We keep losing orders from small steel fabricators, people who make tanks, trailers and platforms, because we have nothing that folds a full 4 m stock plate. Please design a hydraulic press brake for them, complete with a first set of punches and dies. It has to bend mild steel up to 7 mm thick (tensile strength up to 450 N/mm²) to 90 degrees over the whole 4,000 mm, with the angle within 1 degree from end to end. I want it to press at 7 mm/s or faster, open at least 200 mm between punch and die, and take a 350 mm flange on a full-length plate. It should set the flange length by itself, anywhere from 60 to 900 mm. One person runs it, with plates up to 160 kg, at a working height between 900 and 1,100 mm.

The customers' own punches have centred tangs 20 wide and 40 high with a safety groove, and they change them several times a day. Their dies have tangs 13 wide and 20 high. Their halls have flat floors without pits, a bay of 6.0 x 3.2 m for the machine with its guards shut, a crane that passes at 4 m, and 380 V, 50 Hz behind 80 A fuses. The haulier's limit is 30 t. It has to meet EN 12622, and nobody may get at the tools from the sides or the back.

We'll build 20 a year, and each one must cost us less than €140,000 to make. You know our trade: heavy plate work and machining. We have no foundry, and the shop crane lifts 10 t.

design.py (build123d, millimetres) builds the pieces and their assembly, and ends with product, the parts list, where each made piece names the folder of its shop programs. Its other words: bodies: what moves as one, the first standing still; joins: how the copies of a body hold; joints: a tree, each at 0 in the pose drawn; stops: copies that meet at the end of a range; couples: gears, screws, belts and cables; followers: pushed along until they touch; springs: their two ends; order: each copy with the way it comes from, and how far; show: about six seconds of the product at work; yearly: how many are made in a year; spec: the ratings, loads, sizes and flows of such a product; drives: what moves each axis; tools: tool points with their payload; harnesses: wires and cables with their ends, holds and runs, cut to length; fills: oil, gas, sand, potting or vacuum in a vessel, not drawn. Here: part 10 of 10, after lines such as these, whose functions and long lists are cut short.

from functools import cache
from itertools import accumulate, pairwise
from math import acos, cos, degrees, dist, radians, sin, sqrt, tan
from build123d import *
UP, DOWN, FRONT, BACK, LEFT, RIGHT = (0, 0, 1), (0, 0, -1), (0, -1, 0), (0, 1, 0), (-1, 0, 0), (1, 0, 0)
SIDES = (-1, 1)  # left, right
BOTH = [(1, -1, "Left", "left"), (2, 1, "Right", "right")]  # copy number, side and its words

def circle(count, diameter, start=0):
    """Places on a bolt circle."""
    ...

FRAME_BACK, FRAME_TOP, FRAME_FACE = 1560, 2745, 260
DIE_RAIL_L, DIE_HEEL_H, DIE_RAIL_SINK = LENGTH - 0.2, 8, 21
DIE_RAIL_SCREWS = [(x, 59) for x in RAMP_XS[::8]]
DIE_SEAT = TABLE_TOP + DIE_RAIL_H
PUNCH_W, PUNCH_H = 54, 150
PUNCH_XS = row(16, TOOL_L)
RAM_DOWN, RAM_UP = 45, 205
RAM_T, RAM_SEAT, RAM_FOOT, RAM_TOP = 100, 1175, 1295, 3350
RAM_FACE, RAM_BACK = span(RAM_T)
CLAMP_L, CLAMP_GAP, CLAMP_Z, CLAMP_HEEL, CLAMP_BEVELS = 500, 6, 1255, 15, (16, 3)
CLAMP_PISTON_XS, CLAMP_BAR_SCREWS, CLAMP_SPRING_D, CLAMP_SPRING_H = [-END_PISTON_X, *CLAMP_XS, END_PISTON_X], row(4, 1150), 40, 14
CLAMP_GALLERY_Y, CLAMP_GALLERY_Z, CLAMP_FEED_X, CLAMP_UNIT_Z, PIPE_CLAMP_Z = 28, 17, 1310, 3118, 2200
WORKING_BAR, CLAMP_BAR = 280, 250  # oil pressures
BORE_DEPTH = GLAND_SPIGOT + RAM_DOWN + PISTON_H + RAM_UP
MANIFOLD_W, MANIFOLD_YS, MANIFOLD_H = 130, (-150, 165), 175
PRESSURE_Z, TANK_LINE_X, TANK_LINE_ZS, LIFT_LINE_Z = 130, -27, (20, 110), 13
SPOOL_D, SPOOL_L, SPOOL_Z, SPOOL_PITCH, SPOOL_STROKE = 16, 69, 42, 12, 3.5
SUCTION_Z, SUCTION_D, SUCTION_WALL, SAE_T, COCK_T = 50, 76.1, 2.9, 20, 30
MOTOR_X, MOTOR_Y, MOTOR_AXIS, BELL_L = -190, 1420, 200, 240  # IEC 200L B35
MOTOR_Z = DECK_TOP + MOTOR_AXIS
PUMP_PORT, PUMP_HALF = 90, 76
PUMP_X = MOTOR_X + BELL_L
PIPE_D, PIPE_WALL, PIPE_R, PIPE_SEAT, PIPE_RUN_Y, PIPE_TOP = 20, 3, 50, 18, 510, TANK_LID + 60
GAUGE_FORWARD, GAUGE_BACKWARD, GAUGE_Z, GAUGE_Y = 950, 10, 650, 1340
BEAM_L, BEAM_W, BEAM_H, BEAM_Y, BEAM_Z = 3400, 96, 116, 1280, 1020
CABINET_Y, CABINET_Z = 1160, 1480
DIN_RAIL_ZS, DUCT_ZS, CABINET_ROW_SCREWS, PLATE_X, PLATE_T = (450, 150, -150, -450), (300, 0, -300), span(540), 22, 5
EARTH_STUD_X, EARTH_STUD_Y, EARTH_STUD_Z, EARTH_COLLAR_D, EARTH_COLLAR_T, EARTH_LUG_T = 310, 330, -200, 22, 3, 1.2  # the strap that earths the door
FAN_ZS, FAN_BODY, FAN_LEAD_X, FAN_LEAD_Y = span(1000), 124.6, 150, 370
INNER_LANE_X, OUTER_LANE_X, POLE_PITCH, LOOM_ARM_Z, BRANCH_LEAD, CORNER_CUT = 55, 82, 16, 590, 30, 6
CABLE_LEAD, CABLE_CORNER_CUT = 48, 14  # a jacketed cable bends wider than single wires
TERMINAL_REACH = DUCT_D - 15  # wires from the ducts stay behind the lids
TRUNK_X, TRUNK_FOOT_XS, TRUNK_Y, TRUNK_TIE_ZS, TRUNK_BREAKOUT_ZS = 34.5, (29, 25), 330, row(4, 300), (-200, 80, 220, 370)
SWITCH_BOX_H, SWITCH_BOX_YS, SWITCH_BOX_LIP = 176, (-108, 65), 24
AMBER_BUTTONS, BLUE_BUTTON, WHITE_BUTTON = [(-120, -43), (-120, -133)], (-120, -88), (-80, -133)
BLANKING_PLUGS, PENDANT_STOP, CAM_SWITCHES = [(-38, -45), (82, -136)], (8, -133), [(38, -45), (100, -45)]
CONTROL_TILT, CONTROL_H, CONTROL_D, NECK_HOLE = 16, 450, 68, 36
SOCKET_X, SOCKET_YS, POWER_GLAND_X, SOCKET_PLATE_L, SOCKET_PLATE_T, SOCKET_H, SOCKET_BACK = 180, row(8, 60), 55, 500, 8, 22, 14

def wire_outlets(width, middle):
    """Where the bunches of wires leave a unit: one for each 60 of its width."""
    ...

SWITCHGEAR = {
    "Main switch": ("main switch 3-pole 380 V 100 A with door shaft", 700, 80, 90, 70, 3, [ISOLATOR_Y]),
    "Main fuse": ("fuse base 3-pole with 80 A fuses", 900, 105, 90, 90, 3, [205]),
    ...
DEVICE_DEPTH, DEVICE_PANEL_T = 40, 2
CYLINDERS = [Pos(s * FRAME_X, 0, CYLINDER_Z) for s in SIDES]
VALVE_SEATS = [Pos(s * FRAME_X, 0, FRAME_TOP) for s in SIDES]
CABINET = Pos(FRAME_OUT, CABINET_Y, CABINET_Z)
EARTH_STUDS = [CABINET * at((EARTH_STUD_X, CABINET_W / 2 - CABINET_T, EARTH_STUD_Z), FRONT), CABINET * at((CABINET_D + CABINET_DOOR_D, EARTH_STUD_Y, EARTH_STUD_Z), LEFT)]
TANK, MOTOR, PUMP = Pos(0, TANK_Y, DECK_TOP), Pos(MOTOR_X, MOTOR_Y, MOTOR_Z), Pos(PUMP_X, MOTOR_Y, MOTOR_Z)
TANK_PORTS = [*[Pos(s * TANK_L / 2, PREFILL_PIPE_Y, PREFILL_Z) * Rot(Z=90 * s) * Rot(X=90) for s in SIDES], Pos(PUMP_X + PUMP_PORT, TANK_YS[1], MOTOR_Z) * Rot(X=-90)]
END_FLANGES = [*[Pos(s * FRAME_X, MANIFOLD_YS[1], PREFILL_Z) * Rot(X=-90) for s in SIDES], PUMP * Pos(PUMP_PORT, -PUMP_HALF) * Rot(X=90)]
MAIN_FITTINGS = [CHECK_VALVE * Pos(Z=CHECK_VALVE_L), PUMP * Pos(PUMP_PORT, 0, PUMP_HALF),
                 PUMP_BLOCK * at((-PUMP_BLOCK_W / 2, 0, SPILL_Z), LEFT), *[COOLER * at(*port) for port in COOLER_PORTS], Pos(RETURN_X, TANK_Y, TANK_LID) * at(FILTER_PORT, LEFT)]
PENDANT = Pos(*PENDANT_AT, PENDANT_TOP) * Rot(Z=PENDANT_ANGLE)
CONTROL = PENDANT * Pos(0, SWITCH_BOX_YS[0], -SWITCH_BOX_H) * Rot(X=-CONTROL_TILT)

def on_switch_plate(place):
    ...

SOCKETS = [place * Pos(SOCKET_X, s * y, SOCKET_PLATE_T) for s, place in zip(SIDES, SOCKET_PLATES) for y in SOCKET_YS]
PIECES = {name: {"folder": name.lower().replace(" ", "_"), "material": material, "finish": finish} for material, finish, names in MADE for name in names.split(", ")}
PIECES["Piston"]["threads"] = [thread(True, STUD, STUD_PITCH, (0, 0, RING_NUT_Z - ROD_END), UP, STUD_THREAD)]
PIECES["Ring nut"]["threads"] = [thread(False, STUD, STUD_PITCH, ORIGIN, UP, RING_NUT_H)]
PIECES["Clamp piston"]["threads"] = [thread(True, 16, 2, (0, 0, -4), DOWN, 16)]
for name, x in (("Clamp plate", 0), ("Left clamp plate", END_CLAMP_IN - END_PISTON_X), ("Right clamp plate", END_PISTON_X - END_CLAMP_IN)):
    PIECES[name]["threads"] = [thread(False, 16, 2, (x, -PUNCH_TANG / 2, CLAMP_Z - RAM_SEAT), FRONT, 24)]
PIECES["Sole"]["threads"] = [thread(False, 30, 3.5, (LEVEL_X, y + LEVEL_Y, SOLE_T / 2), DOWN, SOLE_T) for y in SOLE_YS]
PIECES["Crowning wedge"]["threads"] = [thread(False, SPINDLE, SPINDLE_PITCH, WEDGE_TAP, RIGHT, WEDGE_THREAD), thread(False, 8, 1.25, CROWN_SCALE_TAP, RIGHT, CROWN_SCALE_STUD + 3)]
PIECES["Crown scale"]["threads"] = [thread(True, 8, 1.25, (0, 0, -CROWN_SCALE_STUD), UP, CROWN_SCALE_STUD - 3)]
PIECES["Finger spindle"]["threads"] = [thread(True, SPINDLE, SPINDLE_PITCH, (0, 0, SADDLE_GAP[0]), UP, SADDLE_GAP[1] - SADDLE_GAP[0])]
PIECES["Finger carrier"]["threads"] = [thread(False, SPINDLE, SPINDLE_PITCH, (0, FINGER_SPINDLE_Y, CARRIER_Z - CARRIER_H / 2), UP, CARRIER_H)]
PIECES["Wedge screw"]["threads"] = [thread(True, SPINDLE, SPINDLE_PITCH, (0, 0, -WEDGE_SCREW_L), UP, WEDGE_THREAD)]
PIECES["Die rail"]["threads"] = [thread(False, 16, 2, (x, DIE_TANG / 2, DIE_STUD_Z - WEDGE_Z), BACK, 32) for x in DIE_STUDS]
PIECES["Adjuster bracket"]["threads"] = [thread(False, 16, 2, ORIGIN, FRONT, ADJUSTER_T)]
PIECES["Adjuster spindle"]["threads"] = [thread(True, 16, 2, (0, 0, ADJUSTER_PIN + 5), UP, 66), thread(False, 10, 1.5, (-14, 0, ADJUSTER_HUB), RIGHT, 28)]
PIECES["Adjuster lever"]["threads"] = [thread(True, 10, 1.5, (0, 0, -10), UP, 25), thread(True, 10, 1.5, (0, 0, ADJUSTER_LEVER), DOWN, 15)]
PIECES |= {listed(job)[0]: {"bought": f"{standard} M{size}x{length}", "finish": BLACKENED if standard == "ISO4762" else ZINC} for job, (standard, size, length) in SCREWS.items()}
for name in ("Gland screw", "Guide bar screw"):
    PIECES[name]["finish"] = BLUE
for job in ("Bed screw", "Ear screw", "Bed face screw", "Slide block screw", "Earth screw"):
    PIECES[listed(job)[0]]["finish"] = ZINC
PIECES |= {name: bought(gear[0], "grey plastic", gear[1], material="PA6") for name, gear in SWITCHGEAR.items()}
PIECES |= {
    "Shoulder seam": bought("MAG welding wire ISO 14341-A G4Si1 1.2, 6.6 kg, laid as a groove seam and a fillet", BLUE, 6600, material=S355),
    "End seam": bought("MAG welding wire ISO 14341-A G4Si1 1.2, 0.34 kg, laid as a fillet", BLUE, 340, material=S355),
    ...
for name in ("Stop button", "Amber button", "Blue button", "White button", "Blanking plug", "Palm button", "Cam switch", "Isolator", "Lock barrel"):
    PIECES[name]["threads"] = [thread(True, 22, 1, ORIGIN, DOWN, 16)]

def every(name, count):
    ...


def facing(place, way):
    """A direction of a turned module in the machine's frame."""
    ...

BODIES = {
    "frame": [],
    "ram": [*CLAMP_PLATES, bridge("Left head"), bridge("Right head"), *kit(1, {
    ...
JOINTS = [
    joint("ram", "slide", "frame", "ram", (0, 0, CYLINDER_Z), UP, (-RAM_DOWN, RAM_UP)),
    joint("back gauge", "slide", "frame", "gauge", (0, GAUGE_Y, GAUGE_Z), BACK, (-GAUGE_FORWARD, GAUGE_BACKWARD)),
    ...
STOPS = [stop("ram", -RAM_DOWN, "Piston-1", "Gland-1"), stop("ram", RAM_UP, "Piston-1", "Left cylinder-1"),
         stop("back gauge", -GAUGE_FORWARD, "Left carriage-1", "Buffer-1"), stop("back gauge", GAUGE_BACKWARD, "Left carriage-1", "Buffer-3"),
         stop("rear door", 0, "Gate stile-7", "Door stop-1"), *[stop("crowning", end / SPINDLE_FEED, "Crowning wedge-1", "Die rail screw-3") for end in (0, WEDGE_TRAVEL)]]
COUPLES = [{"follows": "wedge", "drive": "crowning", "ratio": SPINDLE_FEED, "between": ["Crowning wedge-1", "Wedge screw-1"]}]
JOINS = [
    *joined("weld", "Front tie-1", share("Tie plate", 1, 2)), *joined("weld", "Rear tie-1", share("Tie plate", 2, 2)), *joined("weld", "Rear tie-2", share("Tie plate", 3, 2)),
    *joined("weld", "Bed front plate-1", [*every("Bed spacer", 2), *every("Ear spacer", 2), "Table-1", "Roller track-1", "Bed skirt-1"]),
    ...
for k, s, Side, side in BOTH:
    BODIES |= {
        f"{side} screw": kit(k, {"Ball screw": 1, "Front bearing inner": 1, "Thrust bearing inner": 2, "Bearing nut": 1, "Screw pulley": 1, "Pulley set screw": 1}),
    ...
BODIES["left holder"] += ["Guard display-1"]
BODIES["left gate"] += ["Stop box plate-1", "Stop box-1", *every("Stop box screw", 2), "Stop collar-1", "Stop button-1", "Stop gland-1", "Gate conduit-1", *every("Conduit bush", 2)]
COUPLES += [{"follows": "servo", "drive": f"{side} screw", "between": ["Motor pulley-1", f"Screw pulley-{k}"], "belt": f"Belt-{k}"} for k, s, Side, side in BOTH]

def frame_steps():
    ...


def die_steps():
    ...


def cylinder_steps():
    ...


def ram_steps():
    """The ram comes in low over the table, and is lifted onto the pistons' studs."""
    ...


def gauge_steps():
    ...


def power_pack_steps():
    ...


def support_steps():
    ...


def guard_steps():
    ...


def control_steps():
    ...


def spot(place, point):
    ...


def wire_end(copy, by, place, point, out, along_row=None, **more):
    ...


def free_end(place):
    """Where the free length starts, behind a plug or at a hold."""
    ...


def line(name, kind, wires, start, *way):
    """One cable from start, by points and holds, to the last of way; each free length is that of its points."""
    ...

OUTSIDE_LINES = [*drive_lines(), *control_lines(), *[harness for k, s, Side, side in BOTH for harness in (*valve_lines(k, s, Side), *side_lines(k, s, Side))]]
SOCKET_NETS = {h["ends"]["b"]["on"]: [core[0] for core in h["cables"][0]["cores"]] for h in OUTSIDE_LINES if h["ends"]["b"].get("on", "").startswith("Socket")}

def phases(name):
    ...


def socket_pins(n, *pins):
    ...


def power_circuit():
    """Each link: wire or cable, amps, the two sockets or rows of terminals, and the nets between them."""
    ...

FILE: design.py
def control_circuit():
    """The links at 24 V; the terminal strip has a fuse for each feed. Cables go to the sockets, and data and set values are screened."""
    strip, supply, signal, feed = "Terminal strip-1 top", ["24V", "0V"], "0.5 mm2 blue", "0.75 mm2 blue"
    signals, feeds, screened = "0.34 cable", "0.75 cable", "0.25 screened cable"
    yield "6 mm2 blue", 20, "Power supply-1 foot", strip, supply
    # each cylinder's valves, and the two amplifiers, have a 5 A fuse and a contact of their own
    yield feeds, 4.3, strip, "Safety relay-1 foot", ["Left valve feed", "Right valve feed", "Amplifier feed"]
    yield feeds, 3, strip, "Axis module-1 foot", supply
    for unit in ("Servo drive-1", *every("Safety relay", 2)):
        yield feeds, 0.5, strip, f"{unit} foot", supply
    for n in (2, 4, 16):
        yield feeds, 0.5, strip, *socket_pins(n, 1, 2)
    yield screened, 0.1, "Axis module-1 foot", *socket_pins(16, 3, 4, 5, 6)
    yield signals, 0.1, "Axis module-1 foot", *socket_pins(16, *range(11, 19))
    yield screened, 0.1, "Axis module-1 top", "Servo drive-1 foot", ["Gauge +", "Gauge -"]
    yield feeds, 0.9, "Axis module-1 foot", *socket_pins(13, 1, 2)
    yield feeds, 1.2, "Axis module-1 foot", *socket_pins(14, 4, 5, 6)
    # both channels of the first safety relay run through every stop button and interlock
    last, channels = "Safety relay-1 top", ["Stop out 1", "Stop out 2"]
    for n, first in ((6, 0), (5, 0), (3, 0), (1, 8), (15, 0), (16, 6)):
        socket, contacts = socket_pins(n, *range(first + 1, first + 5))
        yield signals, 0.1, last, socket, [f"{net}>{inlet}" for net, inlet in zip(channels, contacts[::2])]
        last, channels = socket, contacts[1::2]
    yield signals, 0.1, last, "Safety relay-1 top", [f"{net}>Stop in {k}" for k, net in enumerate(channels, 1)]
    yield signals, 0.1, "Safety relay-1 top", "Servo drive-1 foot", ["Torque 1", "Torque 2"]
    yield feed, 4.3, "Safety relay-1 foot", "Safety relay-2 foot", ["Left valve power", "Right valve power"]
    yield "1.5 mm2 blue", 8.6, strip, "Safety relay-2 foot", ["0V>Valve return"]
    yield signals, 0.1, "Safety relay-2 foot", *socket_pins(1, *range(1, 9), 13, 14, 15)
    yield signal, 0.1, "Safety relay-2 top", "Axis module-1 top", ["Down"]
    yield signals, 0.1, "Axis module-1 top", *socket_pins(10, 13, 14, 15)
    for k, guard, valves in ((1, 4, 11), (2, 2, 10)):
        amplifier, earth_pin = f"Valve amplifier-{k} foot", len(SOCKET_NETS[f"Socket-{valves}"])
        yield signals, 0.1, "Safety relay-2 top", *socket_pins(guard, 3, 4)
        yield signals, 0.1, "Axis module-1 foot", *socket_pins(guard, 5, 6, 7)
        yield feeds, 1.3, "Safety relay-2 top", *socket_pins(valves, *range(1, 7))
        yield feeds, 2.1, amplifier, *socket_pins(valves, 7, 8, 12)
        yield signals, 0.1, strip, *socket_pins(valves, 10, 11)
        yield feeds, 2.1, "Safety relay-2 top", *socket_pins(valves, *range(earth_pin - 3, earth_pin))
        yield feed, 2.1, "Safety relay-1 top", amplifier, ["Amplifier power"]
        yield feed, 2.1, strip, amplifier, ["0V"]
        yield screened, 0.1, "Axis module-1 top", amplifier, [f"Y{k} +", f"Y{k} -"]


def terminal_row(copy, side, y, pitch, forward=0):
    """Ferrules in the top or the foot of a unit on a rail."""
    width, height, depth, rail, ys = SWITCHGEAR[copy.rpartition("-")[0]][2:]
    up = 1 if side == "top" else -1
    return wire_end(copy, "ferrule", CABINET, (PLATE_X + depth / 2 + forward, y, DIN_RAIL_ZS[rail] + up * height / 2), (0, 0, up), BACK, pitch=round(pitch, 1))


def socket_back(n):
    cups = [*circle(12, 16), *circle(6, 8), (0, 0)][:len(SOCKET_NETS[f"Socket-{n}"])]
    return wire_end(f"Socket-{n}", "solder", SOCKETS[n - 1], (0, 0, -SOCKET_BACK), DOWN,
                    pins={str(pin): spot(SOCKETS[n - 1], (x, y, -SOCKET_BACK)) for pin, (x, y) in enumerate(cups, 1)})


def dress(harness, *way, dressed=True, **words):
    """Adds a run along ends, holds and points: single wires are bent by hand, cables find their own curve."""
    places = [free_end((harness["ends"] | harness["holds"])[place]) if isinstance(place, str) else place for place in way]
    run, length = [way[0], 0], 1
    for place, (a, b) in zip(way[1:], pairwise(places)):
        run[length] += round(dist(a, b))
        if isinstance(place, str):
            run += [place, 0]
            length = len(run) - 1
        else:
            run[length] -= CORNER_CUT if dressed else CABLE_CORNER_CUT
            run.append(place)
    harness["runs"].append({"via": run[:-1], "dressed": dressed, **words})


def wired(name, after, ends, wires):
    return {"name": name, "after": after, "ends": ends, "holds": {}, "runs": [], "wires": wires}


def jacketed(kind, amps, leads):
    """One cable for leads (net, end.pin, end.pin) between the same two ends."""
    first, last = (terminal.partition(".")[0] for terminal in leads[0][1:])
    return {"kind": f"{len(leads)}x{kind}", "from": first, "to": last, "cores": [[net, a.partition(".")[2], b.partition(".")[2], "black", amps] for net, a, b in leads]}


def cabinet_terminals():
    """The loom's ends, wires and cables; and the ends that each duct, the roof and the floor serve, with their places along them."""
    circuit, rows, ends, pins, served = [*power_circuit(), *control_circuit()], {}, {}, {}, {}
    terminal = lambda end, net, link: (net, link) if end.startswith("Terminal strip") else net  # on the strip, each wire has its own
    for link, (wire, amps, a, b, nets) in enumerate(circuit):
        for end, side in ((a, 0), (b, -1)):
            for net in nets:
                rows.setdefault(end, {}).setdefault(terminal(end, net.split(">")[side], link), link)
    for end, nets in rows.items():
        copy, _, side = end.rpartition(" ")
        if side not in ("top", "foot"):
            pins |= {(end, net): f"{end}.{pin}" for pin, net in enumerate(SOCKET_NETS.get(end, nets), 1)}
            continue
        name, k = copy.rsplit("-", 1)
        width, height, depth, rail, ys = SWITCHGEAR[name][2:]
        outlets, links = wire_outlets(width, ys[int(k) - 1]), list(nets.values())
        for n, y in enumerate(outlets):  # the wires of a link leave by one outlet
            bunch, members = f"{end} {n + 1}", [net for net, link in nets.items() if int((links.index(link) + links.count(link) / 2) / len(links) * len(outlets)) == n]
            ends[bunch] = terminal_row(copy, side, y, min(width / len(outlets) / (len(members) + 0.5), POLE_PITCH), min(0, TERMINAL_REACH - depth / 2))
            pins |= {(end, net): f"{bunch}.{pin}" for pin, net in enumerate(members, 1)}
            served.setdefault(rail + (side == "foot"), []).append((y, bunch))
    for n, place in enumerate(SOCKETS, 1):
        if f"Socket-{n}" in rows:
            ends[f"Socket-{n}"] = socket_back(n)
            served.setdefault("roof" if n > len(SOCKET_YS) else "floor", []).append((place.position.Y - CABINET_Y, f"Socket-{n}"))
    for k, z in enumerate(FAN_ZS, 1):
        ends[f"Filter fan-{k}"] = wire_end(f"Filter fan-{k}", "ferrule", CABINET, (FAN_LEAD_X, FAN_LEAD_Y, z - FAN_BODY / 2), DOWN, RIGHT, pitch=6, after=f"Filter fan-{k}")
    wires, cables = [], []
    for link, (wire, amps, a, b, nets) in enumerate(circuit):
        leads = [(net, pins[a, terminal(a, net.split(">")[0], link)], pins[b, terminal(b, net.split(">")[-1], link)]) for net in nets]
        if wire.endswith("cable"):
            cables.append(jacketed(wire, amps, leads))
        else:
            wires += [[*lead, wire, amps] for lead in leads]
    return ends, wires, cables, served


def cabinet_loom():
    """A trunk down each edge of the mounting plate, signals at the front and power at the rear, with arms along the ducts and the sockets."""
    ends, wires, cables, served = cabinet_terminals()
    loom = wired("Cabinet", "Cabinet screw-4", ends, wires) | {"cables": cables}
    cabled, bundled = {cable[side] for cable in cables for side in ("from", "to")}, {"dressed": False, "cover": "grey spiral"}

    def hold(point, along, **words):
        name = f"h{len(loom['holds']) + 1}"
        loom["holds"][name] = {"at": spot(CABINET, point), "along": list(along), **words}
        return name

    def arm(start, way, x, z, branches, finish=None, duct=None):
        """From a hold on a trunk along y, with a breakout ahead of each branch."""
        branches, behind, reached = sorted(branches, reverse=way < 0), [start, spot(CABINET, (x, -way * TRUNK_Y, z))], None
        plain = cabled.isdisjoint(end for y, end in branches)
        for y, end in branches:
            lead = CABLE_LEAD if end in cabled else BRANCH_LEAD
            if reached is None or way * (y - reached) > lead + BRANCH_LEAD and (finish or end != branches[-1][1]):
                reached = y - way * lead
                breakout = hold((x, reached, z), BACK)
                dress(loom, *behind, breakout, **({"in": duct} if duct and start not in behind else {} if plain else bundled))
                behind = [breakout]
            dress(loom, *behind, spot(CABINET, (x, y, z)), end, dressed=end not in cabled)
        if finish:
            dress(loom, *behind, spot(CABINET, (x, way * TRUNK_Y, z)), finish)

    (low, *_, high), (lower, middle, upper, fan) = TRUNK_TIE_ZS, TRUNK_BREAKOUT_ZS
    front, rear = [{z: hold((foot if z == low else TRUNK_X, s * TRUNK_Y, z), UP, **({"tie": "Mounting plate-1"} if z in TRUNK_TIE_ZS else {}))
                    for z in sorted([*TRUNK_TIE_ZS, *breakouts])} for s, foot, breakouts in zip(SIDES, TRUNK_FOOT_XS, ((lower, middle), TRUNK_BREAKOUT_ZS))]
    mains = [branch for branch in served[3] if branch[1].startswith(("Main", "Breaker", "Clamp breaker"))]
    dress(loom, *front.values(), **bundled)
    dress(loom, *rear.values())
    arm(front[high], 1, SOCKET_X, LOOM_ARM_Z, served["roof"])
    arm(front[low], 1, SOCKET_X, -LOOM_ARM_Z, served["floor"])
    arm(rear[high], -1, OUTER_LANE_X, LOOM_ARM_Z, served[0])
    arm(rear[upper], -1, OUTER_LANE_X, DUCT_ZS[0], served[1], duct="Upper duct-1")
    arm(front[middle], 1, OUTER_LANE_X, DUCT_ZS[1], served[2], rear[middle], duct="Middle duct-1")
    arm(front[lower], 1, OUTER_LANE_X, DUCT_ZS[2], [branch for branch in served[3] if branch not in mains], duct="Lower duct-1")
    arm(rear[lower], -1, INNER_LANE_X, DUCT_ZS[2], mains, duct="Lower duct-1")
    for k, (start, z) in enumerate(zip((low, fan), FAN_ZS), 1):
        dress(loom, rear[start], *[spot(CABINET, (x, FAN_LEAD_Y, z - 100)) for x in (INNER_LANE_X, FAN_LEAD_X)], f"Filter fan-{k}")
    return loom


def cabinet_links():
    """The loop from the main switch to the fuses, the star point and the door's earth strap; the screened cables stay out of the ducts."""
    ys = [SWITCHGEAR[name][6][0] for name in ("Main switch", "Main fuse")]
    link = wired("Fuse link", "Main fuse-1", {"a": terminal_row("Main switch-1", "foot", ys[0], POLE_PITCH), "b": terminal_row("Main fuse-1", "foot", ys[1], POLE_PITCH)},
                 [[net, f"a.{pin}", f"b.{pin}", "25 mm2 black", 70] for pin, net in enumerate(phases("Switched"), 1)])
    dress(link, "a", *[[*end["at"][:2], CABINET_Z - LOOM_ARM_Z] for end in link["ends"].values()], "b")
    yield link
    top = terminal_row("Contactor-3", "top", SWITCHGEAR["Contactor"][6][2], POLE_PITCH)
    star = wired("Star point", "Contactor-3", {"a": top, "b": {"by": "splice", "at": spot(Pos(*top["at"]), (0, 0, 60)), "along": list(UP)}},
                 [["Star point", f"a.{pin}", "b.1", "10 mm2 black", 19] for pin in (1, 2, 3)])
    dress(star, "a", "b")
    yield star
    lugs = {end: wire_end(f"Earth stud-{n}", "ring M6", Location(), spot(place, (0, 0, EARTH_COLLAR_T)), DOWN, facing(place, UP)) for n, (end, place) in enumerate(zip("ab", EARTH_STUDS), 1)}
    strap = wired("Door earth", "Door seal-1", lugs, [["PE", "a.1", "b.1", "6 mm2 green-yellow flex", 0]])
    strap["runs"].append(["a", 520, spot(CABINET, (345, 340, EARTH_STUD_Z - 260)), "b"])
    yield strap
    drive_y, drive_z = SWITCHGEAR["Servo drive"][6][0], DIN_RAIL_ZS[1]
    for n, name, start, *points in (
            (7, "Servo encoder", terminal_row("Servo drive-1", "foot", drive_y - 17, 3.5, 25), (150, 45, -60), (190, 150, -380)),
            (8, "Servo power", terminal_row("Servo drive-1", "foot", drive_y + 17, 6, 25), (150, 85, -60), (190, 205, -380)),
            *[(n, f"{Side} scale", wire_end("Axis module-1", "D-sub 9", CABINET, (PLATE_X + SWITCHGEAR["Axis module"][4], y, DIN_RAIL_ZS[2]), RIGHT, UP, keyed=f"label X{n}"),
               (225, y, DIN_RAIL_ZS[2] + 40), (215, y, drive_z)) for n, Side, y in ((9, "Right", -85), (12, "Left", -40))]):
        cable = next(h for h in OUTSIDE_LINES if h["name"] == name)["cables"][0]
        yield {"after": "Filter fan-2"} | line(f"{name} tail", cable["kind"], cable["cores"], start, *[spot(CABINET, p) for p in points], spot(SOCKETS[n - 1], (0, 0, -70)), socket_back(n))

def pendant_loom():
    """The buttons' lamps and contacts go down through the neck to the control."""
    lit = ("13", "14", "X1", "X2")
    devices = [("Amber button-1", AMBER_BUTTONS[0], "Reset", lit), ("Amber button-2", AMBER_BUTTONS[1], "Tool clamp", lit), ("Blue button-1", BLUE_BUTTON, "Guard reset", lit),
               ("White button-1", WHITE_BUTTON, "Pump", lit), ("Stop button-2", PENDANT_STOP, "Pendant stop", ("11", "12", "21", "22")),
               ("Cam switch-1", CAM_SWITCHES[0], "Mode", ("13", "14", "24")), ("Cam switch-2", CAM_SWITCHES[1], "Station", ("13", "14", "24"))]
    leads = [(f"{name} {terminal}", f"{copy}.{pin}") for copy, place, name, terminals in devices for pin, terminal in enumerate(terminals, 1)]
    ends = {copy: wire_end(copy, "screw", on_switch_plate(place), (0, 0, -DEVICE_DEPTH), DOWN, RIGHT, pitch=4) for copy, place, name, terminals in devices}
    ends["control"] = wire_end("Control panel-1", "Micro-Fit 2x13", CONTROL, (-45, 30, -40), UP, RIGHT, fitted_in_place=True)
    loom = wired("Pendant switches", "@control housing", ends, [[net, lead, f"control.{pin}", "0.25 mm2 blue", 0.1] for pin, (net, lead) in enumerate(leads, 1)])
    neck_y = SWITCH_BOX_YS[0] + CONTROL_D / 2
    loom["holds"]["fan"] = {"at": spot(PENDANT, (-40, 10, -125)), "along": list(UP)}
    dress(loom, "control", *[spot(PENDANT, (x, y, z - SWITCH_BOX_H)) for x, y, z in ((-45, neck_y - 8, -18), (-10, neck_y, -16), (-10, neck_y, 16), (-40, 10, 16))], "fan")
    for copy, place, name, terminals in devices:
        dress(loom, "fan", spot(on_switch_plate(place), (0, 0, -DEVICE_DEPTH - 35)), copy)
    return loom


HARNESSES = [*OUTSIDE_LINES, cabinet_loom(), *cabinet_links(), pendant_loom()]


def oil_flows():
    """58 l/min from the tank through the pump to each cylinder's upper chamber; the prefill lines; the return, to the cooler and from it; the punch clamps."""
    flow = lambda bar, inlet, outlet, bore, **valve: {"of": "oil", "bar": bar, "in": list(inlet), "out": list(outlet), "bore": bore, **valve}
    yield flow(0, spot(TANK_PORTS[2], (0, 0, 5)), spot(END_FLANGES[2], (0, 0, 5)), 40)
    for k, s, Side, side in BOTH:
        inlet = spot(VALVE_SEATS[k - 1], (0, MANIFOLD_YS[1] + PIPE_SEAT + 10, PRESSURE_Z))
        yield flow(WORKING_BAR, spot(PUMP, (PUMP_PORT, 0, PUMP_HALF + PIPE_SEAT + 10)), inlet, 10)
        yield flow(WORKING_BAR, inlet, spot(CYLINDERS[k - 1], (0, 0, BORE_DEPTH - 20)), 3, open={f"{side} spool": -SPOOL_STROKE}, shut={f"{side} spool": 0})
        yield flow(0, spot(TANK_PORTS[k - 1], (0, 0, 5)), spot(VALVE_SEATS[k - 1], (0, MANIFOLD_YS[1] - 2, SUCTION_Z)), 50)
    for first in (2, 4):
        yield flow(5, *[spot(place, (0, 0, PIPE_SEAT + 10)) for place in MAIN_FITTINGS[first:first + 2]], 18)
    yield flow(CLAMP_BAR, (CLAMP_FEED_X, RAM_BACK + CLAMP_GALLERY_Y, CLAMP_UNIT_Z - PIPE_SEAT - 10), (CLAMP_PISTON_XS[-1], RAM_BACK + CLAMP_GALLERY_Y, CLAMP_Z + CLAMP_GALLERY_Z), 5)


CYCLE = [
    (1.4, {"ram": RAM_UP, "boom": 15, "pendant": 25}),
    (1.4, {"back gauge": -850, "left support": 450, "right support": 450, "left support height": 22, "right support height": 22}),
    (0.2, {"pedal": 8, "left spool": -SPOOL_STROKE, "right spool": -SPOOL_STROKE}),
    (1.1, {"ram": -10}),
    (1, {"ram": 3 - RAM_DOWN}),
    (0.2, {"pedal": 0, "left spool": SPOOL_STROKE, "right spool": SPOOL_STROKE}),
    (1.4, {"ram": RAM_UP, "left spool": 0, "right spool": 0, "back gauge": -400}),
]

product = {
    "name": "Hydraulic press brake, 3200 kN x 4050 mm",
    "yearly": 20,
    "pieces": PIECES,
    "bodies": BODIES,
    "joins": JOINS,
    "joints": JOINTS,
    "stops": STOPS,
    "couples": COUPLES,
    "followers": [{"joint": "crown", "between": ["Die rail-1", "Crowning wedge-1"], "toward": -1}],
    "springs": [{"copy": spring, "from": ["frame", [x, y, DIE_SEAT - DIE_RAIL_SINK]], "to": ["die rail", [x, y, DIE_SEAT - DIE_RAIL_SINK - CLAMP_SPRING_H]]}
                for spring, (x, y) in zip(every("Die rail spring", 5), DIE_RAIL_SCREWS)],
    # Supplies: 3 x 380 V, 70 A from the mains, by main switch and 80 A fuses; 220 V, 2.8 A from the transformer for contactors and fans; 24 V, 20 A for control and valves.
    # Pump motor, 58 A: star-delta contactors and overload relay; cable Pump motor. Clamp unit, 1.2 A, and its valve: clamp breaker and axis module; cable Clamp unit.
    # The oil cooler's fan, 0.5 A, is live with the main contactor's coil, and its own thermostat switches it; cable Cooler fan.
    # Back gauge servo, 4.5 A: servo drive; cables Servo power and Servo encoder. Ram scales, 5 V: axis module; cables Left and Right scale.
    # Proportional valves, 2.1 A, and spool sensors: valve amplifiers. Seat, holding and pilot valves: safety relays. Pressure switch: axis module.
    # Each has a lead to its cylinder's distributor; cables Left and Right valves. Pressure valve, 0.9 A: axis module; cable Pressure valve.
    # Stop buttons (cables Gate stop, Rear stop, Pendant, Stand) and interlocks (Left gate, Right gate, Rear door): first safety relay, which cuts valve power and servo torque.
    # Beam guard (Left and Right guard; each head feeds its mute lamp), palm buttons (Stand) and foot switch (Pedal): second safety relay, which lets the ram go down.
    "harnesses": HARNESSES,
    "drives": [
        # Both cylinders: bores of 270 at 280 bar, relief at 305. It falls at 80 mm/s, presses at 8.2 and rises at 57; its brake is the seat and holding valves
        {"joint": "ram", "by": ["Left cylinder-1", "Piston-1"], "rated": 3200000, "peak": 3490000, "speed": 80, "brake": True},
        {"joint": "back gauge", "by": ["Servo-1", "Servo shaft-1"], "rated": 2700, "peak": 8000, "speed": 250, "brake": False},  # 2.4 Nm, 2:1, lead 10
        {"joint": "pump", "by": ["Pump motor-1", "Pump motor shaft-1"], "rated": 195, "peak": 450, "speed": 8820, "brake": False},
        {"joint": "cooler fan", "by": ["Oil cooler-1", "Cooler fan-1"], "rated": 0.2, "peak": 0.3, "speed": 15000, "brake": False},
        *[{"joint": f"{side} spool", "by": [f"Proportional solenoid-{k}", f"Armature-{k}"], "rated": 120, "peak": 170, "speed": 150, "brake": False} for k, s, Side, side in BOTH],
    ],
    "tools": [{"on": "Punch-8", "at": [PUNCH_XS[7], 0, RAM_SEAT - PUNCH_H], "payload_kg": 300}, {"on": "Gauge beam-1", "at": [0, BEAM_Y, BEAM_Z], "payload_kg": 40}],
    "fills": [{"in": "Tank shell-1", "of": "mineral oil", "litres": 380}],
    "order": [*frame_steps(), *cylinder_steps(), *ram_steps(), *die_steps(), *gauge_steps(), *power_pack_steps(), *support_steps(), *guard_steps(), *control_steps()],
    "show": [{"move": move | {"pump": round(500 * time), "cooler fan": round(850 * time)}, "seconds": seconds}
             for (seconds, move), time in zip(CYCLE, accumulate(step[0] for step in CYCLE))],
    "spec": {
        "grams": 26000000,
        "size": [5200, 2800, RAM_TOP],  # with gates, pendant and stand
        "volts": 380,
        "watts": 32000,
        "mates": [["Punch-5", "Wila punch"], ["Die-5", "die tang 13"], ["Manifold-1", "NG10 subplate"], ["Pump coupling-1", "keyed hub 55"],
                  ["Bell housing-1", "SAE C mount", [PUMP_X, MOTOR_Y, MOTOR_Z], list(RIGHT)], ["Drive channel-1", "servo 80 input", [0, FRAME_BACK, GAUGE_Z], list(FRONT)],
                  ["Gauge rail-1", "rail 30"], ["Ball nut-1", "ball nut 25"], ["Switch plate-1", "22 hole"]],
        "work": [{"drive": "ram", "by": "fluid", "out": "ram", "travel": RAM_DOWN + RAM_UP, "newtons": 3200000, "rated": 3200000}],
        "flows": list(oil_flows()),
        "loads": [*[{"in": f"{Side} cylinder-1", "bar": WORKING_BAR} for k, s, Side, side in BOTH], *[{"on": strip, "newtons": 1000} for strip in every("Arm strip", 2)]],
    },
}
